**AC servo motor with driver: product brief**

**Who and why**
- Builders of small CNC machines and motion simulators need one controlled axis that works when unpacked.
- A machine-kit brand sells it; a contract maker builds 20,000 kits a year.
- It is a cheap product: cost comes right after the ratings.

**Performance**
- 750 W at 3,000 rpm: 2.39 N m continuous, 7.1 N m peak.
- Bring a load of 0.0016 kg m² from rest to 3,000 rpm within 100 ms.
- Stop that load from full speed six times a minute without added equipment.
- Resolve 0.05° or finer.
- Shaft load: 390 N across, 20 mm ahead of the mounting face, and 150 N inward. Bearing life 20,000 h at full speed.

**Must fit**
- 80 mm square motor face; machine bore 70 H7, 4 mm deep; four M5 or M6 cap screws on a 90 mm circle, fitted from the motor's side.
- Shaft end 14 h6, ending 35 mm from the face, with a 5 mm key.
- Cabinet panel with M5 screws in two pairs, 28 mm apart, 198 mm between pairs.
- Controller cable with a 25-pin D-sub plug.
- Single-phase supply, 220 to 240 V.

**Size and mass**
- Motor: at most 170 mm behind its face and 60 mm from the shaft axis.
- Driver: at most 90 wide, 230 high and 160 mm deep, without plugs.
- Kit: at most 5 kg.

**Environment and safety**
- 0 to 40 °C, dusty workshop, no regular cleaning.
- Motor body IP65, driver IP20; IEC 61800-5-1.
- Motor leads withstand a 60 N pull.
- Settings can be changed without a computer.

**Maker**
- A motor and drive firm with machining, press, winding, moulding and electronics lines, and the usual suppliers of castings, forgings, profiles, sheet metal, rubber, sintered parts and components.

# The design

**What the shaft has to do**

2.39 N m at 314 rad/s is 751 W, so the motor can drive the shaft directly. The hard numbers are the peak torque and the side load. The side load acts 20 mm ahead of the face. With bearing centres 11.5 and 113.5 mm behind it, the front bearing sees 390 × 133.5 / 102 = 510 N and the rear one 120 N.

I keep motor and driver apart. A combined unit would put electrolytic capacitors against a winding that runs hot, and would need the whole driver sealed to IP65. Two units let the driver breathe in its cabinet.

**Torque inside an 80 mm square**

Surface magnets on an inner rotor give torque without rotor current. I choose eight poles and twelve slots, with one coil on each tooth. Overlapping coils are the alternative, but their end turns cross one another and stand well over the 7 mm of the coils here, at both ends of a motor that has only 19 mm to spare.

The stator core is 75 mm outside, 45.4 mm in the bore and 60 mm long. The magnets crown at 22 mm radius, and a 0.2 mm glass wrap leaves a 0.5 mm air gap. Each coil has 44 turns of 0.63 mm wire. I estimate 0.8 N m/A, so 3 A rated and 9 A peak. The line voltage induced at 3,000 rpm is then 0.8 × 314 / √3 = 145 V, against the 310 / √2 = 219 V that the rectified supply allows.

Four pole pairs at 3,000 rpm turn the flux at 200 Hz, so both cores are stamped from coated M400-50A, 0.5 mm thick. A 0.35 mm grade would save an estimated 7 W, but needs 171 sheets for each core instead of 120, of dearer strip. Half-sheared pegs let the die stack the sheets.

The rotor core, 38 mm across, is keyed and pressed on a knurled seat of the C45 shaft. At 3,000 rpm each 15.5 g magnet pulls outward with 0.0155 × 0.020 × 314² = 31 N, which glue and wrap hold. Stainless end discs carry the balancing putty without shorting the magnets' flux.

**Holding a hot stator in aluminium**

The housing is a 6063-T6 extrusion. A die-cast one would need draft: 1.5° over 98 mm is 2.6 mm a side to bore away, into porous metal. The extrusion needs none, and its cut-away corners clear M6 cap heads by 0.4 mm at the closest point.

The stator is shrunk in with 0.09 mm of interference. Aluminium outgrows steel, so that fit vanishes at a rise of roughly 100 K, and sooner at the loose end of the tolerances. A 4 mm spring pin in a notch therefore takes the peak torque, 7.1 / 0.0375 = 190 N. Posts on the glass-filled nylon end insulator stop the core from creeping back.

Front shield, rear shield and encoder cover are die-cast A380, with their seats turned. The front bearing, a 6204, starts inside the mounting flange, so the side load has a short way to the machine. A circlip holds its outer ring. The 6202 behind floats on a wave washer and lets the shaft grow. An inward push relies on the 0.005 mm press fit of the front inner ring, worth about 1.4 kN at that fit; at k5's least, 0.002 mm, its hold against the 150 N is to be tested.

At the 14 mm shoulder, bending is 32 × 390 × 15 / (π × 14³) = 22 MPa. With 13 MPa of torsion, and both trebled for the sharp corner, that makes 94 MPa against the 250 MPa or so that C45 bears in reversed bending: met. The key bears 7.1 / 0.007 = 1,010 N on 17 × 2 mm, or 30 MPa.

The encoder is a bought 2,500-line unit with its own bearings. A thin stainless spring plate keeps its body from turning but gives way to runout.

**A driver built on its heatsink**

Dust and no cleaning rule out a fan. A folded metal box with a separate cooler would add a frame that does little for heat, so one 6063-T6 extrusion is cooler and chassis. The power module, rectifier and brake transistor bolt to its base, and the power board lies over them on 10 mm posts. The control board stands 28 mm further out, with the sockets on its front edge. The module's 15 A exceeds the 12.7 A crest of 9 A; its rating at 80 °C has to be checked.

The front screw rail would pass 1.75 mm from the module's live legs, so it is milled away there, which leaves at least 3 mm of air.

The case is one ABS V0 moulding that slides on from the front and plugs in the display board as it comes. At 20,000 a year it pays for its slides. Five digits and four keys under a polyester overlay do the setting. A stamped 5052 plate, stepped at both ends, hangs the driver on its panel.

A stop gives back ½ × 0.00177 × 314² = 87 J, starting at 7.1 × 314 = 2.2 kW. A 50 ohm resistor takes that at 334 V, but a 240 V supply 10% high already brings the bus to 373 V, so braking must start between that and the capacitors' 400 V.

**Leads, sealing and assembly**

Each motor lead is a tested harness that ends in a moulded outlet. A crimped hexagonal ferrule sits in a pocket and takes pull, push and twist. Three O-rings, a lip seal, two gaskets, the lead grommets and thread locker in two screw holes close the body.

The stator is wound, varnished and shrunk in. The rotor is pressed into the front shield, then the housing is guided over it on a slide, because the magnets would snatch it. The rear shield, encoder and cover follow; the encoder can be changed by taking off the cover. In the driver, the power devices are screwed down before their legs are soldered, so the joints carry no strain. Six countersunk screws release the case for service.

**Check against the brief**

The changes called for below, to heatsink, terminal strip, bleeders or label, and cables, are missing from the model that follows, and they hold up its release.

- Continuous torque at 40 °C: to be tested. Copper loses 3 × 3² × 1.5 = 40 W cold and iron an estimated 16 W. The wire runs at 9.6 A/mm², so the motor depends on the machine's plate to draw heat through its flange.
- Peak torque: to be tested; it rests on my 0.8 N m/A.
- Run-up: with 0.00017 kg m² for the rotor, 0.00177 × 314 / 7.1 = 78 ms. Met if the peak torque holds up to full speed, which is to be tested.
- Stops: six a minute average 8.7 W against the 10 W I allow the resistor. Met for the resistor, whose heat counts in the driver's test below; harder cycling needs an outside one.
- Resolution: 360 / 10,000 = 0.036°. Met.
- Bearing life: with 150 N plus 65 N of preload taken as thrust, the 6204's equivalent load is about 694 N. Against some 12.7 kN that gives 34,000 h; the rear bearing lasts longer. Met for fatigue; the grease's life in a hot motor is to be tested.
- Machine fit: spigot 69.97 × 3 mm, shaft 14 h6 over its outer 30 mm and ending 35 mm from the face, 5 mm key, 6.5 mm holes. Met, provided that the machine's hole for the shaft also clears the 20 mm seal land, which reaches 5 mm ahead of the face.
- Panel: 6 mm open slots, 28 mm apart, take M5 screws at 198 mm. Met. Controller plug: 25-pin socket. Met.
- Supply: not met yet. The terminal strip is rated 300 V, but its bus poles carry 240 × √2 = 339 V, so it needs a higher rating.
- Works when unpacked: not met. The motor's round plugs fit neither the driver's terminals nor its 15-pin socket; the kit needs two joining cables.
- Motor size: 151 mm long, and 55 mm from the axis at the top edges of the power outlet. Met.
- Driver size: 78.7 wide over its label, 206 high over the tabs, 141 mm deep over the sockets. Met.
- Mass: 4.3 kg, of which the driver's 1.4 kg is an estimate. Met on that basis, with 0.7 kg left for the larger heatsink called for below and the joining cables, which have to be weighed.
- Driver at 40 °C: not met by this estimate, and to be tested first. About 0.084 m² of metal at 7 W/m²K, which is hopeful for gaps of 4 mm between fins, sheds 23 W for a 40 K rise, a little less than the 25 W or so that I expect it to lose, to which braking adds 8.7 W. Fins longer by the 11 mm of width left would bring 9 × 2 × 0.011 × 0.172 = 0.034 m², or 9.5 W, which is still short. The heatsink must therefore grow into the 19 mm of depth left as well, at some cost in aluminium; its gaps have to be worked out, and its heat tested before the case's mould is cut. A sensor stops it at 80 °C, close to where the ABS case begins to soften.
- Motor IP65: to be tested. Driver IP20: to be tested. Its vents are only 2.2 mm wide. Behind the snap-on terminal cover, a wire floor set back as far as the heatsink allows would leave an opening of 9.6 mm, which might admit a fingertip. The case's floor therefore stands 4.8 mm further forward. That leaves a slit of 4.8 mm, with a notch in the cover's skirt for each wire's sleeve, and the live plates begin 10 mm inside it.
- IEC 61800-5-1: to be tested. The capacitors need an estimated 130 s to fall below 60 V, which nobody could tell from outside. The label therefore says to wait five minutes, and a red charge lamp on the power board's front edge shows through the clear terminal cover. One of two equal strings of bleeders lights it, 168 kΩ each, so 60 V still drive 60 / 168,000 = 0.36 mA through it; whether that glow is plain enough is to be tested. Should the lamp fail open, the other string alone needs 260 s from 310 V, but 328 s from 339 V with capacitors 20% over their rating. The label must therefore ask for a longer wait, or the strings need less resistance.
- Lead pull: to be tested. The ferrule overlaps its hole by only 7.3 mm², or 8 MPa at 60 N, through a rubber lip.
- Settings without a computer: met. No regular cleaning: to be tested, since dust can settle between the fins and in the vents.
- Volume: the processes suit 20,000 a year. Cost: not costed; parts, tools and hours must be priced before release.

One danger and one drawback remain open. There is no holding brake, so a vertical axis drops when power goes. The machine must hold such an axis itself, with a brake or a counterweight, and the motor's label says so. The encoder is incremental, so the machine must find its zero after each start. Whether the buyer accepts both, or needs a brake and an absolute encoder, is still to be asked.

design.py (build123d, millimetres) builds the pieces and their assembly, and ends with product, the parts list, where each made piece names the folder of its shop programs. Its other words: bodies: what moves as one, the first standing still; joins: how the copies of a body hold; joints: a tree, each at 0 in the pose drawn; holds_by: the pair that keeps a setting, or hand, or load; stops: copies that meet at the end of a range; cables: drawn only; order: each copy with the way it comes from, and how far; show: about six seconds of the product at work; stands: false if it is held, hung or bolted down; mounted: what a wall, door or bench holds; in_place: wound, tied or threaded where it sits; yearly: how many are made in a year; spec: the ratings, loads, sizes and flows of such a product; drives: what moves each axis; tools: tool points with their payload. Part 1 of 3:

FILE: design.py
"""750 W AC servo kit: an 80 mm frame motor with encoder, and its 230 V drive."""

import math
from functools import cache

from build123d import *


# ---------------------------------------------------------------- Motor sizes
# Motor pieces: z runs rearward along the shaft from the mounting face, y is up.
FRAME = 80
FLANGE_T, FLANGE_R = 9, 7
SPIGOT_D, SPIGOT_H = 70, 3  # the 80 frame's pilot, 70 h7
BOLT_CIRCLE, BOLT_HOLE, BOLT_SINK = 90, 6.5, 8.2  # four M5 or M6 bolts on PCD 90
TIE_R, TIE_ANGLE = 41, 31  # the M4 shield screws
TIE_NOTCH_W, TIE_SEAT = 8.6, 4.5
POCKET_R, POCKET_RIB, POCKET_DEPTH = (19.2, 31.5), 6.4, 2
HOUSING_END, SHIELD_END, MOTOR_END = 107, 124, 151
HOUSING_FLAT, CORNER_FLOOR = 26, 30  # half a side face; where the corner groove's floor begins, which clears an M6 cap head
RIB_GROOVES = [(15.5, 18.3, 1.5), (23, 24.2, 0.8)]  # from, to, depth, on each half of each side
STOCK, DRAFT_OUT, DRAFT_IN = 0.5, 1.5, 3  # die castings
LEAD_IN, REGISTER_PLAY = 0.5, 0.03
CLEAR = {2.5: 2.9, 3: 3.4, 4: 4.5}
PITCH = {2.5: 0.45, 3: 0.5, 4: 0.7, 5: 0.8}

SEAL_D, SEAL_W = 34, 5  # lip seal 20 x 34 x 5
FRONT_BEARING, FRONT_BEARING_Z = (20, 28.6, 47, 14), 4.5  # 6204: bore, inner ring, outside, width
REAR_BEARING, REAR_BEARING_Z = (15, 21.4, 35, 11), 108  # 6202
CLIP_T, CLIP_GROOVE_D, CLIP_GROOVE_W = 1.75, 49.5, 1.85  # DIN 472 for a 47 bore
WEB_HOLE, RELIEF_D, RELIEF_DEPTH = 30, 41, 0.5  # the shoulder touches the outer ring only
FRONT_BOSS_D, FRONT_BOSS_END, FRONT_FLOOR = 53.6, 22.5, 2.5
FRONT_BORE, REGISTER_L, REGISTER_WALL = 74, 5, 2.8
CORD, RING_GROOVE_W, RING_GROOVE_DEPTH, RING_LAND = 1.5, 2, 1.2, 1.2  # O-ring grooves
RIB_T, CORE_OUT_D, CORE_OUT_DEPTH = 2.4, 5.8, 6
TIE_THREAD, TIE_DRILL = 9, 12

REAR_PLATE_T, REAR_CORNER_FLOOR, REAR_BODY_D = 5, 33, 72
REAR_BOSS_D, REAR_BOSS_Z, REAR_HOLE, WAVE_GAP = 41, 106, 18, 1.5
EARTH_BOSS_R, EARTH_BOSS_D, EARTH_BOSS_Z = 28, 8, 111
COVER_BORE, PILOT_L, PILOT_WALL = 62, 4.5, 3.2
COVER_D, COVER_WALL, COVER_FLANGE_T = 67.5, 2.5, 4
LUG_R, LUG_D, LUG_THREAD = 37.5, 8, 7  # the M3 cover screws
DOWEL, DOWEL_DEPTH, DOWEL_HOLE, DOWEL_EAR_D, SPRING_FIT = (3, 8), 4.5, 3.2, 6.6, 0.04  # spring pins clock the rear shield and the cover
POST_X, POST_D, POST_THREAD, POST_DRILL = 26, 7, 5.5, 6.3  # seats of the encoder's spring plate
PAD_W, PAD_Y, OUTLET_THREAD, OUTLET_DRILL = 37, 36, 4.8, 6  # seat of the encoder outlet

STACK_Z, LAMINATION_T, LAMINATIONS = 31, 0.5, 120
CORE_STEEL = "electrical steel M400-50A"  # the coated strip of both packs
STACK_L = LAMINATIONS * LAMINATION_T
STACK_END = STACK_Z + STACK_L
STATOR_D, STATOR_BORE, SHRINK_FIT, SLOTS = 75, 45.4, 0.09, 12
# The shrink fit fades from 90 C: a pin under the power outlet clocks the stator and bears the 190 N of its peak torque
STATOR_PIN, STATOR_PIN_Z, NOTCH_W, NOTCH_DEPTH = (4, 4), 86.5, 4.1, 1.8
INTERLOCK_D, INTERLOCK_H, INTERLOCK_FIT = 2, 0.25, 0.02  # half-sheared pegs, by which the die stacks each pack
TOOTH_W, SLOT_MOUTH, SLOT_R = 6, 2.4, (23.7, 24.8, 32.6)  # tooth tip, neck and root
PIN_R, PIN_D, PINS = 35, 2, 3  # pilot holes, which take the insulators' pegs
PEG_D, PEG_DRAFT = 1.6, 5  # their play takes up the moulding's scatter, and their taper leads them in
LINER_T, WEDGE_T, WEDGE_LAP = 0.25, 0.4, 1.7
INSULATOR_T, INSULATOR_WALL, INSULATOR_H, INSULATOR_D, PEG_L = 2.5, 1.4, 7, 73, 1.5  # 2.5 of creepage from the end turns to the core
LEAD_GAP, STOP_W, STOP_PLAY = 12, 6, 0.3  # the gap in the insulator's wall, and its posts, which end before the rear shield
COIL_R, NEEDLE_LANE = (25.2, 32.3), 2  # 44 turns, 0.68 over the enamel, take 20.3 of the 24.3 mm2 beside the winding needle
JUMPER_R, JUMPER_Z = (26, 30), (96.5, 100.5)
CORE_D, CORE_BORE, CORE_FIT = 38, 22, 0.02  # the keyed pack and its seat as turned
KNURL_DEPTH = 0.1  # the seat's straight knurl, whose crests rise as far and grip every punched bore
POLES, MAGNET_T, MAGNET_ARC, MAGNET_CROWN_R, WRAP_T = 8, 3, 39, 10, 0.2  # crowned magnets cog with 1% of the rated torque
CROWN_CENTRE = CORE_D / 2 + MAGNET_T - MAGNET_CROWN_R
POLE_RIB_H, TAB_W, TAB_R = 0.8, 4, 9.9
POLE_RIB_W = CORE_D * math.sin(math.radians(180 / POLES - MAGNET_ARC / 2)) - 0.2
DISC_D, DISC_T = 43.6, 1  # the rotor's end discs, which carry the balance putty

SHAFT_D, SHAFT_OUT, SHOULDER_OUT = 14, 35, 5  # 14 h6
KEY_W, KEY_L, KEY_DEPTH, KEY_START, KEY_ANGLE, KEY_FIT = 5, 22, 3, 3, 30, 0.03  # DIN 6885 A 5 x 5 x 22 in a P9 seat
COLLAR_D, NECK_D, COLLAR_END, CORE_SEAT_END = 25, 19, STACK_Z - DISC_T, STACK_END + 2
STUB_D, STUB_Z, STUB_END, STUB_FLAT, STUB_FLAT_L = 9, 120, 138, 4, 7  # the flat clocks the encoder to the magnets
JOURNAL_FIT, H6 = 0.005, 0.005  # k5 journals; the mean of h6
END_THREAD, END_DRILL, STUB_THREAD, STUB_DRILL = 12.5, 17, 10.5, 14

PLATE_Z, PLATE_T = SHIELD_END + PILOT_L, 0.3  # encoder spring plate
PLATE_HOLE, PLATE_MIDDLE, SPOKE_W, STRAP_X, STRAP_W, POST_PAD, PHASING = 16, 21, 2.4, 20, 0.8, (6.8, 9.2), 3
ENCODER_D, ENCODER_DISC_D, ENCODER_END, ENCODER_SCREW_Y, ENCODER_FOOT = 44, 36, 146.5, 15, (7, 1)
HUB_D, HUB_FLOOR = 14, 3

LEAD_D, GROMMET_D, NOSE_WALL = 6.5, 8.5, 2.5
OUTLET_H, OUTLET_WALL, OUTLET_AXIS, OUTLET_SEAT, OUTLET_EDGE = 12, 1.6, 5.4, 7.3, 4.5
GASKET_T, GASKET_SET, STOP_D = 1.5, 1.2, 5  # free and squeezed; the collars on which the outlet seats
GROMMET_SQUEEZE, GROMMET_LIP, ANCHOR = (0.1, 0.6), 1.2, (8.6, 3)  # on the lead and in the hole; the hexagon crimped behind it
ANCHOR_PLAY, ANCHOR_RIB_T, LIP_SQUEEZE = 0.2, 1.5, 0.25  # the hexagon's pocket, whose drafted rib holds it against the grommet's lip
BUSH_WALL, BUSH_FIT, GASKET_PLAY = 0.6, 0.3, 1.6  # the bush of the encoder's slot, and the gaskets' room round the slots
POWER_OUTLET = dict(width=29, length=23, nose=81, hole=97, slot=(9.5, 7), neck=3.2, seat=FRAME / 2)
ENCODER_OUTLET = dict(width=36, length=19, nose=131.5, hole=143, slot=(15, 8), neck=5.5, seat=PAD_Y)
SHROUD_H, CONTACT_PITCH = 5.5, 3  # the connector under the power outlet
PLUG_L, PLUG_THREAD_D = 64, 21
MOTOR_LABEL, MOTOR_LABEL_Z, LABEL_T = (28, 44), 55, 0.2

# ---------------------------------------------------------------- Drive sizes
# Drive pieces: x to the right, y rearward and z up from the case's front lower left corner.
CASE_W, CASE_H, CASE_D, CASE_R, CASE_EDGE = 70, 178, 138, 3, 1.2
CASE_WALL, FRONT_WALL, CASE_DRAFT = 3, 2.8, 0.55
CASE_STEPS = [(1.5, 35), (8, 37.5), (8, 51), (10.5, 56)]  # left edge of top and bottom walls
PANEL_X, PANEL_Z, PANEL_SAG, PANEL_DEPTH, PANEL_SLOPE = (3, 67), (136.2, 171.4), 1.2, 2.2, 30
PANEL_BACK, PANEL_PAD_Z = 3.9, 132.5
DISPLAY, DISPLAY_AT = (38, 15, 7.2), (35.4, 156.2)
KEYS, KEY_PITCH, KEY_AT, KEY_PAD, EMBOSS_H = 4, 10, (35.5, 143.2), (7.8, 5.4, 1), 0.3  # the flat top of each embossed key
KEY_TRAVEL, STEM_D, STEM_TOP, STEM_HOLE, SWITCH = 0.25, 3.5, 8, 5, (6, 3.6)  # tact switch 6 x 6 x 8
WINDOW_PLAY = 0.5  # all round what looks through the front
OVERLAY_T, FILTER = 0.3, (41, 18)  # the red filter is laminated behind the overlay's window
RELIEF_W, RELIEF_H, RELIEF_DEPTH = 43, 8.4, 0.3  # behind the keys the film is free of adhesive and flexes into a recess
SOCKET_X, SOCKET_Y, BAY_W, BAY_BACK = 46.8, 3, 19.4, 4.8
BAYS = [(7, 51.4), (52.7, 109.4), (110.9, 130.2)]
DB25 = dict(pins=25, z=82, flange=53, centres=47.04, shell=38.4)  # IEC 60807-3, size B
DB15 = dict(pins=15, z=31, flange=39.2, centres=33.32, shell=24.7)  # IEC 60807-3, size A
DSUB_W, DSUB_SHELL, DSUB_RISE, DSUB_PITCH, DSUB_ROWS = 12.5, (7.9, 6), 6.3, 2.77, 2.84
DIN_Z, DIN_Y, DIN_BODY = 121.3, 2, (12.8, 14, 12.8)  # 6-pin mini-DIN
PIP_D, PIP_H, PIP_R = 1, 0.4, 8.2
WELL_W, WELL_Z, WELL_L, WELL_DEPTH, WELL_WALL, WELL_FLOOR_W = 26.8, 70, 80, 9.5, 2, 8.8
WIRE_FLOOR = 15  # under the wires; it leaves a slit of 4.8 behind the terminal cover's skirt, too low for a fingertip
POLE_PITCH, TERMINALS, TERMINAL_X, TERMINAL_Y, STRIP_BACK, STRIP_PIN_Y = 9.5, 8, 16.4, 12, 21.5, 16
LID_T, LID_PLAY, LID_LEG_X, LID_LEG_T, LID_BARB, LID_NOSE = 1.7, 0.4, (3.1, 17), 1.1, 0.7, 1.5  # the barbs stop against the case's left wall
WIRE_NOTCH = (5.5, 3.5)  # in the cover's skirt, for the sleeve of an M3.5 fork lug
VENT_W, VENT_Y, VENT_PITCH, VENTS = 2.2, 28, 5, 19
END_VENTS, SIDE_VENTS = [(27.5, 43.3), (45.4, 61.2)], [(16, 50), (128, 162)]
CASE_SCREWS, SINK_D, CASE_THREAD = [(14.5, 52), (15, 115), (18, 126.5)], 5.7, 10
DISPLAY_SCREWS = [(x, z) for x in (10, 60) for z in (142, 163)]
BOSS_D, BOSS_HOLE, BOSS_FLOOR = 4.6, 1.8, 3.6
TYPE_LABEL, TYPE_LABEL_AT = (30, 5.2), (37, 174.1)
RATING_LABEL, RATING_LABEL_AT = (80, 56), (62, 89)

SINK_LEFT, BASE_X, SINK_FRONT, FRONT_FLANGE_T = -8.5, (8.5, 13.5), 22, 5
FIN_TIP, FIN_Y, FIN_PITCH, FINS, FIN_T = -6, 33, 6, 9, (2, 1.4)  # root and tip thickness
BACK_X, BACK_Y, RAIL_D = (-7.5, 66), (126, 130.5), 7
SINK_END, SEAT_X, SEAT_T = 3, 23, 2.8  # its square ends lie between two level seats in the case
RAIL_GAP, RELIEF_END, RELIEF = (33, 112), 64, 1  # rail and base keep 3 of air from the live legs (IEC 61800-5-1, category III)
EARTH_X, EARTH_Z = -4.4, (23, 33.5)
TAB_X, TAB_OUT, TAB_T, TAB_BEND, TAB_SLOT, TAB_SLOT_PITCH, TAB_SLOT_DEPTH, TAB_CORNER = (21, 64), 14, 1.5, 1.5, 6, 28, 7.8, 3
TAB_SCREWS = [(x, z) for x in (29.5, 55.5) for z in (10, 168)]

BOARD_T, POST_L, SPACER_L, STUD_L, BOARD_HOLE = 1.6, 10, 28, 5, 3.2
DRIVER_HOLE = 6.5  # through the power board, over each screw of what lies under it
POWER_X = BASE_X[1] + POST_L
CONTROL_X = POWER_X + BOARD_T + SPACER_L
DISPLAY_Y = PANEL_DEPTH - EMBOSS_H + STEM_TOP
# Places on the power and control boards are (y, z)
POWER_BOARD, POWER_TONGUE = ((24, 7), (121, 171)), (8, 31, 109)
CONTROL_BOARD, CONTROL_TONGUE = ((5.3, 8), (84, 131)), (15.6, 40, 158)
DISPLAY_BOARD = ((5.5, 136), (64.5, 168))  # (x, z)
SPACERS = [(y, z) for y in (30, 78) for z in (24, 116)]
POSTS = [(30, 165), (106, 165), (106, 13)]
MODULE_AT, MODULE, MODULE_HOLES, MODULE_ROWS = (72, 62), (26.8, 44, 5.5), 38, 29
BRIDGE_AT, BRIDGE, BRIDGE_PINS = (72, 148), (20, 30, 4.6), (12.5, 2.5, -5, -12.5)
CHOPPER_AT, CHOPPER, CHOPPER_PITCH, CHOPPER_TAB, CHOPPER_ROW = (85, 99), (24.5, 15.5, 5.5), 5.45, 4.5, -27  # TO-3PF, about its hole
CAPACITORS, CAPACITOR, CAPACITOR_PITCH = [(104, 110), (104, 143)], (30, 35), 10
RELAY_AT, RELAY = (77, 135), (19, 15.5, 15.5)
TRANSFORMER_AT, TRANSFORMER = (108, 29), (22, 20, 18)
CHARGE_LAMP_AT, CHARGE_LAMP = (9.3, 70), (2, 3, 1)  # at the power board's front edge, behind the clear terminal cover
HEADER_AT, HEADER_PINS, HEADER_PITCH, HEADER_SOCKET_H = (54, 14), 12, 2.54, 8.5
RESISTOR_AT, RESISTOR, RESISTOR_HOLES, RESISTOR_WAY = (102, 80), (30, 100, 13), 110, (91, 163)
RESISTOR_FOOT_T, RESISTOR_SCREW_L, MODULE_SCREW_L = 1.5, 8, 10
BRAKE_SOCKET_AT, BRAKE_PITCH, HEAVY_LEAD, DSUB_LEGS = (29, 70), 7.92, 1.6, 4.94
SLEEVE_D, SADDLE_AT, SADDLE_H, SADDLE_HOLE = 2.8, (54, 118), 18, 4  # the resistor's sleeved leads, and what holds them
SENSOR_AT, SENSOR, SENSOR_SOCKET_AT = (72, 34), (3.6, 14, 0.6), (74, 11)  # barrel, length and eye of the heatsink's thermistor
SENSOR_PLUG, BRAKE_PLUG, PLUG_GRIP = (4.3, 2.9, 6.5), (10.4, 6.5, 10.5), 0.04
LINK_X, LINK_Z, LINK_PINS, LINK_BASE = CONTROL_X - HEADER_PITCH / 2, 150, 4, 3.8  # the display's header, which enters its socket as the case goes on
FILM_T, FILM = 0.5, ((38, 8), (120, 170))

# ---------------------------------------------------------------- Where the two units stand
MOTOR = Location(Plane((0, 0, FRAME / 2), x_dir=(-1, 0, 0), z_dir=(0, 1, 0)))
DRIVE_AT, DRIVE_TURN = (-136, -3), 2
LEAN = math.atan2(TAB_OUT, CASE_D - TAB_T - CASE_EDGE)
DRIVE = Pos(*DRIVE_AT, -CASE_EDGE * math.sin(LEAN)) * Rot(0, 0, DRIVE_TURN) * Rot(math.degrees(LEAN), 0, 0)
PLUGS = {"power": ((90.3, 9), 38, 148), "encoder": ((70, 56), 19, 167)}  # tip, lean from upright, heading
CABLE_TIE_AT, CABLE_TIE_SLOPE, CABLE_TIE = (36, 55, 88), 40, (16, 23)
POWER_LOOP = [(4.5, 63, 87.5), (19, 52.5, 92), (38.5, 54, 91), (55, 70.5, 81.5), (83.5, 114.5, 65), (102, 111.5, 54), (109, 95.5, 46), (92.5, 69.5, 45),
              (77, 68, 49), (61, 72, 62), (35.5, 58, 87), (13, 63.5, 94.5), (-6.5, 95.5, 101), (-21.5, 105, 114.5), (-32, 96, 129.5), (-25.5, 57, 134),
              (-12, 43.5, 123.5), (6.5, 36, 106.5), (31, 47, 86), (45, 41.5, 71)]
ENCODER_LOOP = [(7.5, 112, 84), (33.5, 104, 84), (54.5, 108, 71.5), (74, 118.5, 57), (83.5, 116, 39), (72, 101, 18), (46, 81.5, 30), (43.5, 69, 69),
                (33, 63.5, 85), (12, 74.5, 96.5), (-5, 108, 101.5), (-23, 116.5, 112.5), (-32.5, 109, 129), (-29, 81.5, 141), (-14, 60.5, 137),
                (6.5, 53, 120), (24.5, 45, 101.5), (37, 47.5, 89), (46, 59, 74)]

BOTTOM = (Align.CENTER, Align.CENTER, Align.MIN)
CUT = Mode.SUBTRACT


# ---------------------------------------------------------------- Helpers
def slope(degrees):
    return math.tan(math.radians(degrees))


def polar(r, degrees):
    return r * math.cos(math.radians(degrees)), r * math.sin(math.radians(degrees))


def around(r, count, start=0):
    return [polar(r, start + k * 360 / count) for k in range(count)]


def row(middle, pitch, count):
    return [middle + (k - (count - 1) / 2) * pitch for k in range(count)]


def spun(corners, degrees):
    c, s = polar(1, degrees)
    return [(x * c - y * s, x * s + y * c, *rest) for x, y, *rest in corners]


def outline(corners, plane=Plane.XY):
    """A face through corners (x, y) or (x, y, radius)."""
    area = sum(a[0] * b[1] - a[1] * b[0] for a, b in zip(corners, corners[1:] + corners[:1]))
    with BuildSketch(plane) as face:
        Polygon(*[c[:2] for c in (corners if area > 0 else corners[::-1])], align=None)
        for radius in sorted({c[2] for c in corners if len(c) > 2}):
            spots = [c[:2] for c in corners if c[2:] == (radius,)]
            fillet([v for v in face.vertices() if any(math.dist((v.X, v.Y), p) < 1e-4 for p in spots)], radius)
    return face.sketch


def turned(corners, mode=Mode.ADD):
    """Revolves corners (r, z) or (r, z, radius) about z."""
    revolve(outline(corners, Plane.XZ), Axis.Z, mode=mode)


def ring(inner, outer, z0, z1, mode=Mode.ADD):
    turned([(inner / 2, z0), (outer / 2, z0), (outer / 2, z1), (inner / 2, z1)], mode)


def block(xs, ys, zs, mode=Mode.ADD):
    with Locations((sum(xs) / 2, sum(ys) / 2, sum(zs) / 2)):
        Box(abs(xs[1] - xs[0]), abs(ys[1] - ys[0]), abs(zs[1] - zs[0]), mode=mode)


def span(middle, width):
    return middle - width / 2, middle + width / 2


def pins(spots, d, z0, z1, draft=0, mode=Mode.ADD):
    """Pins of diameter d at z0 that narrow toward z1 by the draft."""
    far = d / 2 - abs(z1 - z0) * slope(draft)
    with Locations(*[(x, y, min(z0, z1)) for x, y in spots]):
        if draft:
            Cone(*((d / 2, far) if z1 > z0 else (far, d / 2)), abs(z1 - z0), align=BOTTOM, mode=mode)
        else:
            Cylinder(d / 2, abs(z1 - z0), align=BOTTOM, mode=mode)


def tapped(places, d, thread, drill):
    """Blind tapped holes that run along -z of each place, with the tap drill's point."""
    core = (d - PITCH[d]) / 2
    with BuildPart(mode=Mode.PRIVATE) as hole:
        turned([(0, 0), (d / 2, 0), (d / 2, -thread), (core, -thread), (core, -drill), (0, -drill - core * slope(31))])
    with Locations(*places):
        add(hole.part, mode=CUT)


def drilled(places, d, depth):
    """Blind holes that run along -z of each place, with the drill's point."""
    with BuildPart(mode=Mode.PRIVATE) as hole:
        turned([(0, 0), (d / 2, 0), (d / 2, -depth), (0, -depth - d / 2 * slope(31))])
    with Locations(*places):
        add(hole.part, mode=CUT)


def obround(size, grow, z0, z1, mode=Mode.ADD):
    """A slot-shaped prism of size (length, width), larger by grow all round."""
    with BuildSketch(Plane.XY.offset(z0)) as face:
        SlotOverall(size[0] + 2 * grow, size[1] + 2 * grow)
    extrude(face.sketch, z1 - z0, mode=mode)


def facing(point, way):
    return Location(Plane(point, z_dir=way))


def flipped(z):
    """A sketch plane at z that looks toward -z."""
    return Plane((0, 0, z), x_dir=(1, 0, 0), z_dir=(0, 0, -1))


def register(d, root, end):
    """The outline of a turned pilot from its root to its end, with O-ring groove and lead-in."""
    r, way = (d - REGISTER_PLAY) / 2, math.copysign(1, end - root)
    near, far, floor = root + way * RING_LAND, root + way * (RING_LAND + RING_GROOVE_W), d / 2 - RING_GROOVE_DEPTH
    return [(r, root), (r, near), (floor, near), (floor, far), (r, far), (r, end - way * LEAD_IN), (r - 2 * LEAD_IN, end + way * LEAD_IN)]


def ribs(count, radii, root, top, start=0):
    """Drafted radial ribs between a bearing boss and the wall round it."""
    plane = Plane.XY.offset(root) if top > root else flipped(root)
    with BuildSketch(plane) as feet:
        with PolarLocations(sum(radii) / 2, count, start):
            Rectangle(radii[1] - radii[0], RIB_T + abs(top - root) * slope(DRAFT_IN))
    extrude(feet.sketch, abs(top - root), taper=DRAFT_IN)


TIES = around(TIE_R, 4, TIE_ANGLE)
LUGS = around(LUG_R, 4, 45)
PLATE_POSTS = around(POST_X, 2)
HOUSING_DOWEL, COVER_DOWEL = polar(TIE_R, -TIE_ANGLE), (0, -REAR_BODY_D / 2)
SWING_R = FRAME * 0.75  # clears the flange's corners


# ---------------------------------------------------------------- Motor: castings and housing
@cache
def front_shield_casting():
    back, end, lean = FLANGE_T + STOCK, FLANGE_T + REGISTER_L, slope(DRAFT_IN)
    seat_r, boss_r, wall_r = FRONT_BEARING[2] / 2 - STOCK * 0.6, FRONT_BOSS_D / 2, FRONT_BORE / 2 - REGISTER_WALL
    seal_r, seal_floor = SEAL_D / 2 - STOCK, SEAL_W - SPIGOT_H + STOCK
    with BuildPart() as shield:
        with BuildSketch(flipped(back)):
            RectangleRounded(FRAME, FRAME, FLANGE_R)
        extrude(amount=back + STOCK, taper=DRAFT_OUT)
        pins([(0, 0)], SPIGOT_D + 2.4 * STOCK, -STOCK, -SPIGOT_H, DRAFT_IN)
        pins([(0, 0)], FRONT_BORE + 2.4 * STOCK, back, end, DRAFT_IN)
        pins([(0, 0)], FRONT_BOSS_D + 2 * (FRONT_BOSS_END - end) * lean, end, FRONT_BOSS_END, DRAFT_IN)
        turned([(boss_r, FRONT_BOSS_END), (boss_r + (FRONT_BOSS_END - FRONT_FLOOR) * lean, FRONT_FLOOR, 1.2),
                (wall_r - (end - FRONT_FLOOR) * lean, FRONT_FLOOR, 1.2), (wall_r + (FRONT_BOSS_END - end) * lean, FRONT_BOSS_END)], CUT)
        ribs(8, (boss_r - 1, wall_r + 1), FRONT_FLOOR - STOCK, back + 1)
        turned([(0, -SPIGOT_H), (seal_r, -SPIGOT_H), (seal_r - SEAL_W * lean, seal_floor - STOCK), (WEB_HOLE / 2 - STOCK, seal_floor - STOCK),
                (WEB_HOLE / 2 - STOCK, FRONT_BEARING_Z + STOCK), (seat_r - (FRONT_BOSS_END - FRONT_BEARING_Z) * slope(2.5), FRONT_BEARING_Z + STOCK),
                (seat_r, FRONT_BOSS_END), (0, FRONT_BOSS_END)], CUT)
        with BuildSketch(Plane.XY.offset(-SPIGOT_H)) as pockets:
            Circle(POCKET_R[1])
            Circle(POCKET_R[0], mode=CUT)
            for angle in (45, -45):
                Rectangle(SPIGOT_D, POCKET_RIB, rotation=angle, mode=CUT)
            fillet(pockets.vertices(), 2.2)
        extrude(amount=POCKET_DEPTH, taper=15, mode=CUT)
        fillet(shield.edges().filter_by_position(Axis.Z, *span(POCKET_DEPTH - SPIGOT_H, 0.01)), 1)
        with BuildSketch(Plane.XY.offset(-STOCK)):
            with PolarLocations(0, 4):
                with Locations((TIES[0][0] + TIE_NOTCH_W / 2, TIES[0][1])):
                    SlotCenterToCenter(TIE_NOTCH_W, TIE_NOTCH_W)
        extrude(amount=TIE_SEAT + STOCK, taper=DRAFT_IN + 1, mode=CUT)
        pins(around(BOLT_CIRCLE / 2, 4, 45), BOLT_HOLE - STOCK, -STOCK, back, DRAFT_IN, CUT)
        pins(around(TIE_R, 4, -TIE_ANGLE), CORE_OUT_D, back, back - CORE_OUT_DEPTH, DRAFT_IN + 1, CUT)
    return shield.part


def make_front_shield():
    spigot_r, seal_r, seat_r = (SPIGOT_D - REGISTER_PLAY) / 2, SEAL_D / 2, FRONT_BEARING[2] / 2
    seal_floor, clip = SEAL_W - SPIGOT_H + STOCK, FRONT_BEARING_Z + FRONT_BEARING[3]
    with BuildPart() as shield:
        add(front_shield_casting())
        turned([(SWING_R, 0), (spigot_r, 0), (spigot_r, LEAD_IN - SPIGOT_H), (spigot_r - 2 * LEAD_IN, -LEAD_IN - SPIGOT_H), (SWING_R, -LEAD_IN - SPIGOT_H)], CUT)
        turned([(SWING_R, FLANGE_T), *register(FRONT_BORE, FLANGE_T, FLANGE_T + REGISTER_L), (SWING_R, FLANGE_T + REGISTER_L + LEAD_IN)], CUT)
        turned([(0, -SPIGOT_H), (seal_r + LEAD_IN, -SPIGOT_H), (seal_r, LEAD_IN - SPIGOT_H), (seal_r, seal_floor), (WEB_HOLE / 2, seal_floor),
                (WEB_HOLE / 2, FRONT_BEARING_Z - RELIEF_DEPTH), (RELIEF_D / 2, FRONT_BEARING_Z - RELIEF_DEPTH), (RELIEF_D / 2, FRONT_BEARING_Z),
                (seat_r, FRONT_BEARING_Z), (seat_r, FRONT_BOSS_END - LEAD_IN), (seat_r + LEAD_IN, FRONT_BOSS_END), (0, FRONT_BOSS_END)], CUT)
        ring(0, CLIP_GROOVE_D, clip, clip + CLIP_GROOVE_W, CUT)
        with Locations(*[facing((x, y, 0), (0, 0, -1)) for x, y in around(BOLT_CIRCLE / 2, 4, 45)]):
            CounterSinkHole(BOLT_HOLE / 2, BOLT_SINK / 2, FLANGE_T, 90)
        pins(TIES, CLEAR[4], TIE_SEAT, FLANGE_T, mode=CUT)
    return shield.part


def body_corners(floor, grooves=()):
    """The body's section: a square whose corners are cut away to clear the mounting bolts."""
    side = FRAME / 2
    half = [c for a, b, deep in grooves for c in ((side, a, 0.3), (side - deep, a, 0.4), (side - deep, b, 0.4), (side, b, 0.3))]
    half += [(side, HOUSING_FLAT, 1), (floor, HOUSING_FLAT, 3)]
    quarter = half + [(y, x, r) for x, y, r in reversed(half)]
    return [c for k in range(4) for c in spun(quarter, 90 * k)]


def outlet_screws(outlet):
    return row(0, outlet["width"] - 2 * OUTLET_EDGE, 2)


def make_housing():
    front_r, stator_r = FRONT_BORE / 2, STATOR_D / 2
    with BuildPart() as housing:
        extrude(outline(body_corners(CORNER_FLOOR, RIB_GROOVES), Plane.XY.offset(FLANGE_T)), HOUSING_END - FLANGE_T)
        turned([(0, FLANGE_T), (front_r + LEAD_IN, FLANGE_T), (front_r, FLANGE_T + LEAD_IN), (front_r, STACK_Z), (stator_r, STACK_Z),
                (stator_r, HOUSING_END - LEAD_IN), (stator_r + LEAD_IN, HOUSING_END), (0, HOUSING_END)], CUT)
        tapped([facing((x, y, z), (0, 0, way)) for x, y in TIES for z, way in ((FLANGE_T, -1), (HOUSING_END, 1))], 4, TIE_THREAD, TIE_DRILL)
        drilled([Pos(*HOUSING_DOWEL, HOUSING_END)], DOWEL[0], DOWEL_DEPTH)
        with BuildSketch(Plane.XZ.offset(-FRAME / 2)):
            with Locations((0, STATOR_PIN_Z)):
                Circle(STATOR_PIN[0] / 2)
            with Locations((0, POWER_OUTLET["hole"])):
                SlotOverall(*POWER_OUTLET["slot"])
                with Locations(*[(x, 0) for x in outlet_screws(POWER_OUTLET)]):
                    Circle(2.5 / 2)
        extrude(amount=FRAME / 4, mode=CUT)
    return housing.part


WAVE_SEAT = REAR_BEARING_Z + REAR_BEARING[3] + WAVE_GAP
EARTH_BOSS = (0, -EARTH_BOSS_R)  # opposite the outlet, which gives the earth core the slack to fit the shield


@cache
def rear_shield_casting():
    front, end, plate, lean = HOUSING_END - STOCK, HOUSING_END - REGISTER_L, HOUSING_END + REAR_PLATE_T, slope(DRAFT_IN)
    back, boss_r, seat_r = SHIELD_END + STOCK, REAR_BOSS_D / 2, REAR_BEARING[2] / 2 - STOCK * 0.6
    wall_r, pilot_r = STATOR_D / 2 - REGISTER_WALL - STOCK, COVER_BORE / 2 - PILOT_WALL
    with BuildPart() as shield:
        extrude(outline(body_corners(REAR_CORNER_FLOOR), Plane.XY.offset(front)), plate - front, taper=DRAFT_OUT + 0.5)
        pins([(0, 0)], STATOR_D + 2.4 * STOCK, front, end, DRAFT_IN)
        pins([(0, 0)], REAR_BODY_D + 0.6, plate, back, DRAFT_OUT)
        pins(LUGS, LUG_D + 0.2, plate, back, DRAFT_OUT)
        pins([COVER_DOWEL], DOWEL_EAR_D + 0.6, plate, back, DRAFT_OUT)
        pins([(0, 0)], COVER_BORE + 2.4 * STOCK, back, PLATE_Z + STOCK, DRAFT_IN)
        pins([(0, 0)], 2 * pilot_r, PLATE_Z + STOCK, SHIELD_END, DRAFT_IN + 1, CUT)
        pins(PLATE_POSTS, POST_D + 0.6, SHIELD_END, PLATE_Z + STOCK, DRAFT_IN + 1)
        turned([(0, end), (wall_r, end), (wall_r - (WAVE_SEAT - end) * lean, WAVE_SEAT, 1.2), (boss_r + (WAVE_SEAT - REAR_BOSS_Z) * lean, WAVE_SEAT, 1.2),
                (boss_r, REAR_BOSS_Z), (seat_r, REAR_BOSS_Z), (seat_r - (WAVE_SEAT - REAR_BOSS_Z) * slope(2.5), WAVE_SEAT - STOCK), (0, WAVE_SEAT - STOCK)], CUT)
        pins([(0, 0)], REAR_HOLE, SHIELD_END, WAVE_SEAT - STOCK, DRAFT_IN + 1, CUT)
        ribs(6, (boss_r - 1, wall_r + 1), WAVE_SEAT + STOCK, plate, 30)
        pins([EARTH_BOSS], EARTH_BOSS_D + 1, WAVE_SEAT + STOCK, EARTH_BOSS_Z, DRAFT_IN)
    return shield.part


def make_rear_shield():
    seat_r, end = REAR_BEARING[2] / 2, HOUSING_END - REGISTER_L
    with BuildPart() as shield:
        add(rear_shield_casting())
        turned([(SWING_R, HOUSING_END), *register(STATOR_D, HOUSING_END, end), (SWING_R, end - LEAD_IN)], CUT)
        turned([(SWING_R, SHIELD_END), *register(COVER_BORE, SHIELD_END, PLATE_Z), (SWING_R, PLATE_Z + LEAD_IN)], CUT)
        ring(0, COVER_BORE, PLATE_Z, PLATE_Z + 1, CUT)
        turned([(0, REAR_BOSS_Z), (seat_r + LEAD_IN, REAR_BOSS_Z), (seat_r, REAR_BOSS_Z + LEAD_IN), (seat_r, WAVE_SEAT), (0, WAVE_SEAT)], CUT)
        pins(TIES, CLEAR[4], HOUSING_END, HOUSING_END + REAR_PLATE_T, mode=CUT)
        pins([HOUSING_DOWEL], DOWEL_HOLE, HOUSING_END, HOUSING_END + REAR_PLATE_T, mode=CUT)
        drilled([Pos(*COVER_DOWEL, SHIELD_END)], DOWEL[0], DOWEL_DEPTH)
        tapped([Pos(x, y, SHIELD_END) for x, y in LUGS], 3, LUG_THREAD, LUG_THREAD + 1.5)
        tapped([Pos(x, y, PLATE_Z) for x, y in PLATE_POSTS], 3, POST_THREAD, POST_DRILL)
        tapped([facing((*EARTH_BOSS, EARTH_BOSS_Z), (0, 0, -1))], 4, LUG_THREAD, LUG_THREAD + 2)
    return shield.part


@cache
def encoder_cover_casting():
    front, flange, inside = SHIELD_END - STOCK, SHIELD_END + COVER_FLANGE_T, MOTOR_END - COVER_WALL
    cup_r, bore_r, length = COVER_D / 2, COVER_BORE / 2 - STOCK * 0.6, MOTOR_END - SHIELD_END + STOCK
    top = PAD_Y + STOCK * 0.6 + length * slope(1)
    with BuildPart() as cover:
        turned([(0, front), (cup_r, front), (cup_r - length * slope(DRAFT_OUT), MOTOR_END, 3), (0, MOTOR_END)])
        pins([(0, 0)], REAR_BODY_D, front, flange, DRAFT_IN)
        pins(LUGS, LUG_D, front, flange, DRAFT_IN)
        pins([COVER_DOWEL], DOWEL_EAR_D, front, flange, DRAFT_IN)
        half = PAD_W / 2 + length * slope(1)
        extrude(outline([(-half, PAD_Y / 2), (half, PAD_Y / 2), (half, top, 1), (-half, top, 1)], Plane.XY.offset(front)), length, taper=1)
        turned([(0, front), (bore_r, front), (bore_r - (inside - front) * slope(2), inside, 1.5), (0, inside)], CUT)
    return cover.part


def make_encoder_cover():
    bore_r, hole = COVER_BORE / 2, ENCODER_OUTLET["hole"]
    with BuildPart() as cover:
        add(encoder_cover_casting())
        ring(0, 2 * SWING_R, SHIELD_END - 1, SHIELD_END, CUT)
        turned([(0, SHIELD_END), (bore_r + LEAD_IN, SHIELD_END), (bore_r, SHIELD_END + LEAD_IN), (bore_r, PLATE_Z + 1), (0, PLATE_Z + 1)], CUT)
        block(span(0, FRAME), (PAD_Y, FRAME), (SHIELD_END, MOTOR_END), CUT)
        pins(LUGS, CLEAR[3], SHIELD_END, SHIELD_END + COVER_FLANGE_T, mode=CUT)
        pins([COVER_DOWEL], DOWEL_HOLE, SHIELD_END, SHIELD_END + COVER_FLANGE_T, mode=CUT)
        with BuildSketch(Plane.XZ.offset(-PAD_Y)):  # the slot passes the encoder's connector
            with Locations((0, hole)):
                SlotOverall(*ENCODER_OUTLET["slot"])
        extrude(amount=PAD_Y / 4, mode=CUT)
        tapped([facing((x, PAD_Y, hole), (0, 1, 0)) for x in outlet_screws(ENCODER_OUTLET)], 2.5, OUTLET_THREAD, OUTLET_DRILL)
    return cover.part


# ---------------------------------------------------------------- Motor: stator
def slot_corners(mouth=STATOR_BORE / 2 - 1):
    """One slot, on the x axis, from its mouth round the tooth tip, flank and root and back."""
    half = 180 / SLOTS
    tooth = spun([(SLOT_R[1], -TOOTH_W / 2), (SLOT_R[2], -TOOTH_W / 2)], half)
    side = [(mouth, SLOT_MOUTH / 2), (SLOT_R[0], SLOT_MOUTH / 2), *tooth]
    return side + [(SLOT_R[2] / math.cos(math.radians(half)), 0)] + [(x, -y) for x, y in reversed(side)]


SLOT_ANGLES = [(k + 0.5) * 360 / SLOTS for k in range(SLOTS)]
STACKING_PINS = around(PIN_R, PINS, 270)
STATOR_INTERLOCKS, ROTOR_INTERLOCKS = around(PIN_R, 6), around((CORE_D + CORE_BORE) / 4, 4, 45)
NOTCH_FLOOR = STATOR_D / 2 - NOTCH_DEPTH
LINER_L = STACK_L + 2 * INSULATOR_T


def interlocks(spots):
    pins(spots, INTERLOCK_D + INTERLOCK_FIT, LAMINATION_T, LAMINATION_T + INTERLOCK_H)
    pins(spots, INTERLOCK_D, 0, INTERLOCK_H, mode=CUT)


def make_stator_lamination():
    """0.5 mm electrical steel; its coat insulates it from the next sheet."""
    with BuildPart() as lamination:
        with BuildSketch():
            Circle((STATOR_D + SHRINK_FIT) / 2)
            Circle(STATOR_BORE / 2, mode=CUT)
            add([outline(spun(slot_corners(), angle)) for angle in SLOT_ANGLES], mode=CUT)
            with Locations(*STACKING_PINS):
                Circle(PIN_D / 2, mode=CUT)
            with Locations((0, STATOR_D / 2)):
                Rectangle(NOTCH_W, 2 * NOTCH_DEPTH, mode=CUT)
        extrude(amount=LAMINATION_T)
        interlocks(STATOR_INTERLOCKS)
    return lamination.part


def make_slot_liner():
    """It is folded under both tooth tips as far as the mouth, and reaches through both end insulators."""
    slot = outline(slot_corners()[1:-1])
    with BuildPart() as liner:
        with BuildSketch():
            add(slot)
            offset(slot, -LINER_T, kind=Kind.INTERSECTION, mode=CUT)
            with Locations((SLOT_R[0], 0)):
                Rectangle(2, SLOT_MOUTH, mode=CUT)
        extrude(amount=LINER_L)
    return liner.part


def make_slot_wedge():
    """Its head laps the liner's lips and shuts the mouth; its stem stands in the needle's lane and parts the two phases."""
    tip, neck = (Vector(corner) for corner in slot_corners()[1:3])
    along = (neck - tip).normalized()
    head = [tip + along * lap + Vector(along.Y, -along.X) * (LINER_T + off) for lap, off in ((0, 0), (WEDGE_LAP, 0), (WEDGE_LAP, WEDGE_T), (0, WEDGE_T))]
    side = [(p.X, p.Y) for p in head] + [(head[-1].X, WEDGE_T / 2), (slot_corners()[4][0] - 2 * LINER_T, WEDGE_T / 2)]
    with BuildPart() as wedge:
        extrude(outline(side + [(x, -y) for x, y in reversed(side)]), LINER_L)
    return wedge.part


def make_end_insulator():
    """Covers the ends of the teeth; its wall and lips keep the end turns off the housing and out of the bore."""
    wall_r, lip_r = INSULATOR_D / 2 - INSULATOR_WALL - 0.2, STATOR_BORE / 2 + 0.4
    fall = (INSULATOR_H - INSULATOR_T) * slope(1)
    with BuildPart() as insulator:
        with BuildSketch():
            Circle(INSULATOR_D / 2 - 0.1)
            Circle(lip_r, mode=CUT)
            add([outline(spun(slot_corners(), angle)) for angle in SLOT_ANGLES], mode=CUT)
        extrude(amount=INSULATOR_T)
        turned([(wall_r, 0), (INSULATOR_D / 2, 0), (INSULATOR_D / 2 - fall, INSULATOR_H), (wall_r + fall, INSULATOR_H)])
        with BuildSketch(Plane.XY.offset(INSULATOR_T)):
            with PolarLocations(lip_r + 0.2 + INSULATOR_WALL / 2, SLOTS):
                Rectangle(INSULATOR_WALL, TOOTH_W + 0.6)
        extrude(amount=INSULATOR_H - INSULATOR_T, taper=1)
        with BuildSketch(Plane.XY.offset(INSULATOR_T)):  # the posts keep a hot stator from creeping rearward
            with PolarLocations(wall_r + INSULATOR_WALL / 2 - 0.2, PINS, 270):
                Rectangle(INSULATOR_WALL + 0.2, STOP_W)
        extrude(amount=HOUSING_END - REGISTER_L - STOP_PLAY - STACK_END - INSULATOR_T, taper=1)
        with BuildSketch(flipped(INSULATOR_H)):  # the gap passes the stator's pin and the winding's tails
            with Locations((0, -INSULATOR_D / 2)):
                Rectangle(LEAD_GAP, 2 * INSULATOR_WALL + 2)
        extrude(amount=INSULATOR_H, taper=1, mode=CUT)
        pins(STACKING_PINS, PEG_D, 0, -PEG_L, PEG_DRAFT)
        pins(STATOR_INTERLOCKS, INTERLOCK_D + 0.2, 0, 2 * INTERLOCK_H, mode=CUT)
    return insulator.part


def make_winding():
    """Twelve tooth coils of 44 turns, four in series a phase, and the laced ring of their jumpers and star point."""
    middle, inner = STACK_Z + STACK_L / 2, TOOTH_W / 2 + LINER_T
    with BuildPart() as coil:
        for r in COIL_R:
            half = r * slope(180 / SLOTS) - NEEDLE_LANE / 2 / math.cos(math.pi / SLOTS)
            with BuildSketch(Plane((r, 0, middle), x_dir=(0, 1, 0), z_dir=(1, 0, 0))):
                RectangleRounded(2 * half, STACK_L + 2 * (INSULATOR_T + half - inner), half - inner + 1)
        loft(ruled=True)
        block((0, STATOR_D), span(0, 2 * inner), span(middle, LINER_L), CUT)
    with BuildPart() as winding:
        with PolarLocations(0, SLOTS):
            add(coil.part)
        turned([(JUMPER_R[0], JUMPER_Z[0] - 1), (JUMPER_R[1], JUMPER_Z[0] - 1), (JUMPER_R[1], JUMPER_Z[1], 1.2), (JUMPER_R[0], JUMPER_Z[1], 1.2)])
    return winding.part


# ---------------------------------------------------------------- Motor: rotor
def shaft_steps():
    """(diameter, from, to) of each step, from the output end."""
    front, rear = FRONT_BEARING_Z + FRONT_BEARING[3], REAR_BEARING_Z
    return [(SHAFT_D - H6, -SHAFT_OUT, -SHOULDER_OUT), (FRONT_BEARING[0] + JOURNAL_FIT, -SHOULDER_OUT, front), (COLLAR_D, front, COLLAR_END),
            (CORE_BORE + CORE_FIT, COLLAR_END, CORE_SEAT_END), (NECK_D, CORE_SEAT_END, rear), (REAR_BEARING[0] + JOURNAL_FIT, rear, STUB_Z), (STUB_D - 2 * H6, STUB_Z, STUB_END)]


def shaft_corners(steps):
    """The turned outline, with a lead-in on each step's outer end."""
    corners = []
    for d, z0, z1 in steps:
        r = d / 2
        corners += [(r - LEAD_IN, z0), (r, z0 + LEAD_IN), (r, z1)] if z0 < COLLAR_END else [(r, z0), (r, z1 - LEAD_IN), (r - LEAD_IN, z1)]
    return corners


KEYWAYS = [(KEY_W - KEY_FIT, KEY_START - SHAFT_OUT, KEY_START + KEY_L - SHAFT_OUT, SHAFT_D / 2 - KEY_DEPTH),  # width, from, to, floor
           (TAB_W, STACK_Z - TAB_W / 2 - 0.5, CORE_SEAT_END + TAB_W, TAB_R - 0.2)]  # for the laminations' tab


def make_shaft():
    """The knurl on the seat of the core is drawn plain"""
    with BuildPart() as shaft:
        turned([(0, -SHAFT_OUT), *shaft_corners(shaft_steps()), (0, STUB_END)])
        for width, z0, z1, floor in KEYWAYS:
            with BuildSketch(Plane((0, floor, (z0 + z1) / 2), x_dir=(0, 0, 1), z_dir=(0, 1, 0))):
                SlotOverall(z1 - z0, width)
            extrude(amount=COLLAR_D / 2, mode=CUT)
        block(span(0, STUB_D), (STUB_FLAT, STUB_D), (STUB_END - STUB_FLAT_L, STUB_END), CUT)
        tapped([facing((0, 0, -SHAFT_OUT), (0, 0, -1))], 5, END_THREAD, END_DRILL)
        tapped([Pos(0, 0, STUB_END)], 4, STUB_THREAD, STUB_DRILL)
        pins([(0, 0)], 5.8, -SHAFT_OUT, 2 - SHAFT_OUT, 30, CUT)
        pins([(0, 0)], 4.8, STUB_END, STUB_END - 2, 30, CUT)
    return shaft.part


def make_rotor_lamination():
    """Ribs part the magnets, and a tab keys it to the shaft."""
    with BuildPart() as lamination:
        with BuildSketch():
            Circle(CORE_D / 2)
            with PolarLocations(CORE_D / 2, POLES, 180 / POLES):
                Rectangle(2 * POLE_RIB_H, POLE_RIB_W)
            Circle(CORE_BORE / 2, mode=CUT)
            with Locations((0, CORE_BORE / 2)):
                Rectangle(TAB_W - 0.1, CORE_BORE - 2 * TAB_R)
        extrude(amount=LAMINATION_T)
        interlocks(ROTOR_INTERLOCKS)
    return lamination.part


def make_rotor_end_disc():
    with BuildPart() as disc:
        ring(CORE_BORE, DISC_D, 0, DISC_T)
        pins(ROTOR_INTERLOCKS, 2 * INTERLOCK_D, 0, DISC_T, mode=CUT)  # room for the last sheet's pegs
    return disc.part


def make_magnet():
    """Its crown falls to half the thickness at each side, which makes the gap's field a sine."""
    with BuildPart() as magnet:
        with BuildSketch():
            add(outline([(0, 0), polar(CORE_D, -MAGNET_ARC / 2), polar(CORE_D, MAGNET_ARC / 2)]))
            with Locations((CROWN_CENTRE, 0)):
                Circle(MAGNET_CROWN_R, mode=Mode.INTERSECT)
            Circle(CORE_D / 2, mode=CUT)
        extrude(amount=STACK_L)
    return magnet.part


def make_magnet_wrap():
    """Taut from crown to crown."""
    centres = outline(around(CROWN_CENTRE, POLES))
    with BuildPart() as wrap:
        with BuildSketch():
            offset(centres, MAGNET_CROWN_R + WRAP_T, mode=Mode.ADD)
            offset(centres, MAGNET_CROWN_R, mode=CUT)
        extrude(amount=STACK_L)
    return wrap.part


def make_balance_putty():
    with BuildPart() as putty:
        turned([(0, 0), (2.5, 0), (2.5, 2, 1.5), (0, 2)])
    return putty.part


def make_key():
    with BuildPart() as key:
        with BuildSketch():
            SlotOverall(KEY_L, KEY_W)
        extrude(amount=KEY_W)
        chamfer(key.edges().group_by(Axis.Z)[-1], 0.3)
    return key.part


# ---------------------------------------------------------------- Motor: bearings, seals, encoder
def make_inner_ring(bearing):
    """Balls, raceways and seals of both bearings are left out"""
    with BuildPart() as inner:
        ring(bearing[0], bearing[1], 0, bearing[3])
    return inner.part


def make_outer_ring(bearing):
    _, inner, outside, width = bearing
    with BuildPart() as outer:
        ring(inner + 0.1, outside, 0.3, width - 0.3)
        ring(outside - (inner - bearing[0]), outside, 0, width)
    return outer.part

def make_circlip():
    with BuildPart() as clip:
        with BuildSketch():
            Circle(CLIP_GROOVE_D / 2)
            with Locations((0, 0.8)):
                Circle(CLIP_GROOVE_D / 2 - 3.6, mode=CUT)
            eyes = [polar(20.6, 90 + a) for a in (-18, 18)]
            with Locations(*eyes):
                Circle(2.8)
            with Locations((0, CLIP_GROOVE_D / 2)):
                Rectangle(8, 16, mode=CUT)
            with Locations(*eyes):
                Circle(1.25, mode=CUT)
        extrude(amount=CLIP_T)
    return clip.part


def make_wave_washer():
    """Three waves, 3 high when free, which press with about 65 N; drawn only 0.2 higher than its gap"""
    thickness, width, steps = 0.4, 3, 24
    r, rise = REAR_BEARING[2] / 2 - 0.3 - width / 2, (WAVE_GAP + 0.2 - thickness) / 2
    with BuildPart() as washer:
        for first in (0, steps // 2):
            for k in range(first, first + steps // 2 + 1):
                with BuildSketch(Plane.XZ.rotated((0, 0, k * 360 / steps))):
                    with Locations((r, rise * math.cos(3 * k * math.tau / steps))):
                        Rectangle(width, thickness)
            loft(ruled=True)
    return washer.part


def make_lip_seal():
    lip, outer = FRONT_BEARING[0] / 2 - 0.2, SEAL_D / 2 + 0.05
    with BuildPart() as seal:
        turned([(outer, 0, 0.4), (outer, SEAL_W), (outer - 1.4, SEAL_W), (outer - 1.4, 1.6), (lip + 2.4, 1.6), (lip + 2.2, 4.2), (lip + 0.9, 4.2),
                (lip, 3.3), (lip + 1, 1.6), (lip + 0.5, 0.5), (lip + 3.2, 0.5), (lip + 3.6, 0)])
    return seal.part


def make_o_ring(bore):
    with BuildPart() as o_ring:
        Torus((bore + CORD) / 2, CORD / 2)
    return o_ring.part


ENCODER_SCREWS = around(ENCODER_SCREW_Y, 2, 90)
ENCODER_Z = PLATE_Z + PLATE_T
ENCODER_SOCKET, ENCODER_SOCKET_R, ENCODER_PLUG_L = (12.5, 4.4), 17, 6


def mirrored(quarter):
    half = quarter + [(-x, y, r) for x, y, r in reversed(quarter)]
    return half + spun(half, 180)


def spring_plate_corners():
    x, y, tip, pad, foot = STRAP_X + STRAP_W / 2, ENCODER_SCREW_Y + STRAP_W / 2, POST_X + POST_PAD[0] / 2, POST_PAD[1] / 2, ENCODER_FOOT[0] / 2
    return mirrored([(tip, pad, 2), (x, pad, 0.5), (x, y, 1), (foot, y, 0.5), (foot, ENCODER_SCREW_Y + foot, 2)])


def spring_plate_windows():
    """Four windows leave the straps, and four spokes from their corners to the middle."""
    x, y, middle, foot = STRAP_X - STRAP_W / 2, ENCODER_SCREW_Y - STRAP_W / 2, PLATE_MIDDLE / 2, ENCODER_FOOT[0] / 2
    rise = ENCODER_SCREW_Y / STRAP_X
    half, low = SPOKE_W / 2 * math.hypot(1, rise), middle - 0.5
    side = [(middle, rise * middle - half, 0.5), (x, rise * x - half, 0.5)]
    top = [((low - half) / rise, low, 0.5), ((y - half) / rise, y, 0.5), (foot, y, 0.5), (foot, ENCODER_SCREW_Y - foot, 2)]
    windows = [side + [(a, -b, r) for a, b, r in reversed(side)], top + [(-a, b, r) for a, b, r in reversed(top)]]
    return [spun(window, angle) for window in windows for angle in (0, 180)]


def make_spring_plate():
    """A cross coupling: the straps at the posts give along x, those at the encoder along y, and all along z; none lets it turn."""
    with BuildPart() as plate:
        with BuildSketch():
            add(outline(spring_plate_corners()))
            add([outline(window) for window in spring_plate_windows()], mode=CUT)
            Circle(PLATE_HOLE / 2, mode=CUT)
            with Locations(*ENCODER_SCREWS):
                Circle(BOARD_HOLE / 2, mode=CUT)
            with Locations(*PLATE_POSTS):
                SlotCenterToCenter(PHASING, BOARD_HOLE, rotation=90, mode=CUT)  # to trim the encoder's phase
        extrude(amount=PLATE_T)
    return plate.part


def make_encoder():
    """It stands on two feet, between which the spring plate is free to flex; its socket lies opposite the outlet."""
    bore, r, face = HUB_D / 2 + 0.05, ENCODER_D / 2, ENCODER_Z + ENCODER_FOOT[1]
    with BuildPart() as body:
        turned([(bore, face), (r, face), (r, ENCODER_END, 1), (bore, ENCODER_END)])
        pins(ENCODER_SCREWS, ENCODER_FOOT[0], ENCODER_Z, face)
        ring(0, ENCODER_DISC_D + 0.2, STUB_END - 1.05, STUB_END + 0.05, CUT)
        pins(ENCODER_SCREWS, 3, ENCODER_Z, ENCODER_Z + 6.5, mode=CUT)
        block(span(0, ENCODER_SOCKET[0]), (-r, -ENCODER_SOCKET_R), span(ENCODER_OUTLET["hole"], ENCODER_SOCKET[1]), CUT)
    return body.part


def make_encoder_hub():
    """The hollow shaft with its graduated disc."""
    with BuildPart() as hub:
        turned([(STUB_D / 2, ENCODER_Z - 2), (HUB_D / 2, ENCODER_Z - 2), (HUB_D / 2, ENCODER_END), (4, ENCODER_END), (4, STUB_END + HUB_FLOOR),
                (CLEAR[4] / 2, STUB_END + HUB_FLOOR), (CLEAR[4] / 2, STUB_END), (STUB_D / 2, STUB_END)])
        ring(HUB_D - 1, ENCODER_DISC_D, STUB_END - 1, STUB_END)
        block(span(0, STUB_D / 2), (STUB_FLAT + 0.02, STUB_D / 2), (STUB_END - STUB_FLAT_L + 1, STUB_END))
    return hub.part


def make_encoder_connector():
    with BuildPart() as plug:
        Box(ENCODER_SOCKET[0] + PLUG_GRIP, ENCODER_PLUG_L, ENCODER_SOCKET[1], align=(Align.CENTER, Align.MAX, Align.CENTER))
    return plug.part


EARTH_LUG_EYE, EARTH_LUG_T, EARTH_LUG_H, WASHER_T = (6.8, 1.5), 0.6, 4, 0.5
EARTH_LUG_Z = EARTH_BOSS_Z - WASHER_T


def make_earth_lug():
    with BuildPart() as lug:
        with BuildSketch():
            Circle(4)
            with Locations((EARTH_LUG_EYE[0] / 2, EARTH_LUG_EYE[1] / 2)):
                Rectangle(math.hypot(*EARTH_LUG_EYE), 3, rotation=math.degrees(math.atan2(*EARTH_LUG_EYE[::-1])))
            Circle(2.15, mode=CUT)
        extrude(amount=-EARTH_LUG_T)
        pins([EARTH_LUG_EYE], 3.2, 0, -EARTH_LUG_H)
    return lug.part


# ---------------------------------------------------------------- Motor: outlets and plugs (x across, y rearward from the nose, z up)
ANCHOR_Y = NOSE_WALL + GROMMET_LIP - LIP_SQUEEZE


def outlet_room(outlet):
    """The chamber in which the cores turn down into the motor. Two cheeks keep the lead's anchor from turning, and the rib behind them from sliding in."""
    half, boss = outlet["width"] / 2 - OUTLET_WALL - 0.4, outlet_screws(outlet)[1] - 4.2
    y0, y1, hole = NOSE_WALL, outlet["length"] - OUTLET_WALL - 0.2, outlet["hole"] - outlet["nose"]
    cheek, throat, rib, nose = ANCHOR[0] / 2 + ANCHOR_PLAY, LEAD_D / 2 + ANCHOR_PLAY, ANCHOR_Y + ANCHOR[1] + ANCHOR_PLAY, ANCHOR_Y + 0.5
    side = [(half, y0, 1.5), (half, rib, 1.5), (cheek + ANCHOR_RIB_T, rib), (cheek + ANCHOR_RIB_T, nose), (cheek, nose), (cheek, rib), (throat, rib), (throat, rib + ANCHOR_RIB_T)]
    if hole - 4.2 > rib + 2 * ANCHOR_RIB_T:
        side += [(half, rib + ANCHOR_RIB_T, 1), (half, hole - 4.2, 1), (boss, hole - 4.2)]
    else:
        side += [(boss, rib + ANCHOR_RIB_T, 1)]
    side += [(boss, y1, 1.5)]
    with BuildPart() as room:
        extrude(outline(side + [(-x, *rest) for x, *rest in reversed(side)]), OUTLET_H - OUTLET_WALL, taper=1)
    return room.part


def make_outlet(outlet):
    hole, length = outlet["hole"] - outlet["nose"], outlet["length"]
    with BuildPart() as hood:
        with BuildSketch():
            with Locations((0, length / 2)):
                RectangleRounded(outlet["width"], length, 2.5)
        extrude(amount=OUTLET_H, taper=1)
        fillet(hood.edges().group_by(Axis.Z)[-1], 1.8)
        add(outlet_room(outlet), mode=CUT)
        pins([(x, hole) for x in outlet_screws(outlet)], STOP_D, 0, -GASKET_SET, 2)
        for x in outlet_screws(outlet):
            out = math.copysign(OUTLET_EDGE + 1, x)
            steps = [(x - out / 2, hole - 2.8, 2), (x + out, hole - 2.8), (x + out, length + 1), (x - out / 2, length + 1)]
            extrude(outline([(a, -b, *r) for a, b, *r in steps], flipped(OUTLET_H)), OUTLET_H - OUTLET_SEAT, taper=2, mode=CUT)
            pins([(x, hole)], CLEAR[2.5] + 0.2, OUTLET_SEAT, 0, 0.7, CUT)
            pins([(x, hole)], CLEAR[2.5] + 0.2, -GASKET_SET, 0, 4, CUT)
        with Locations(facing((0, 0, OUTLET_AXIS), (0, 1, 0))):
            Cylinder(GROMMET_D / 2, NOSE_WALL + 0.5, align=BOTTOM, mode=CUT)
    return hood.part
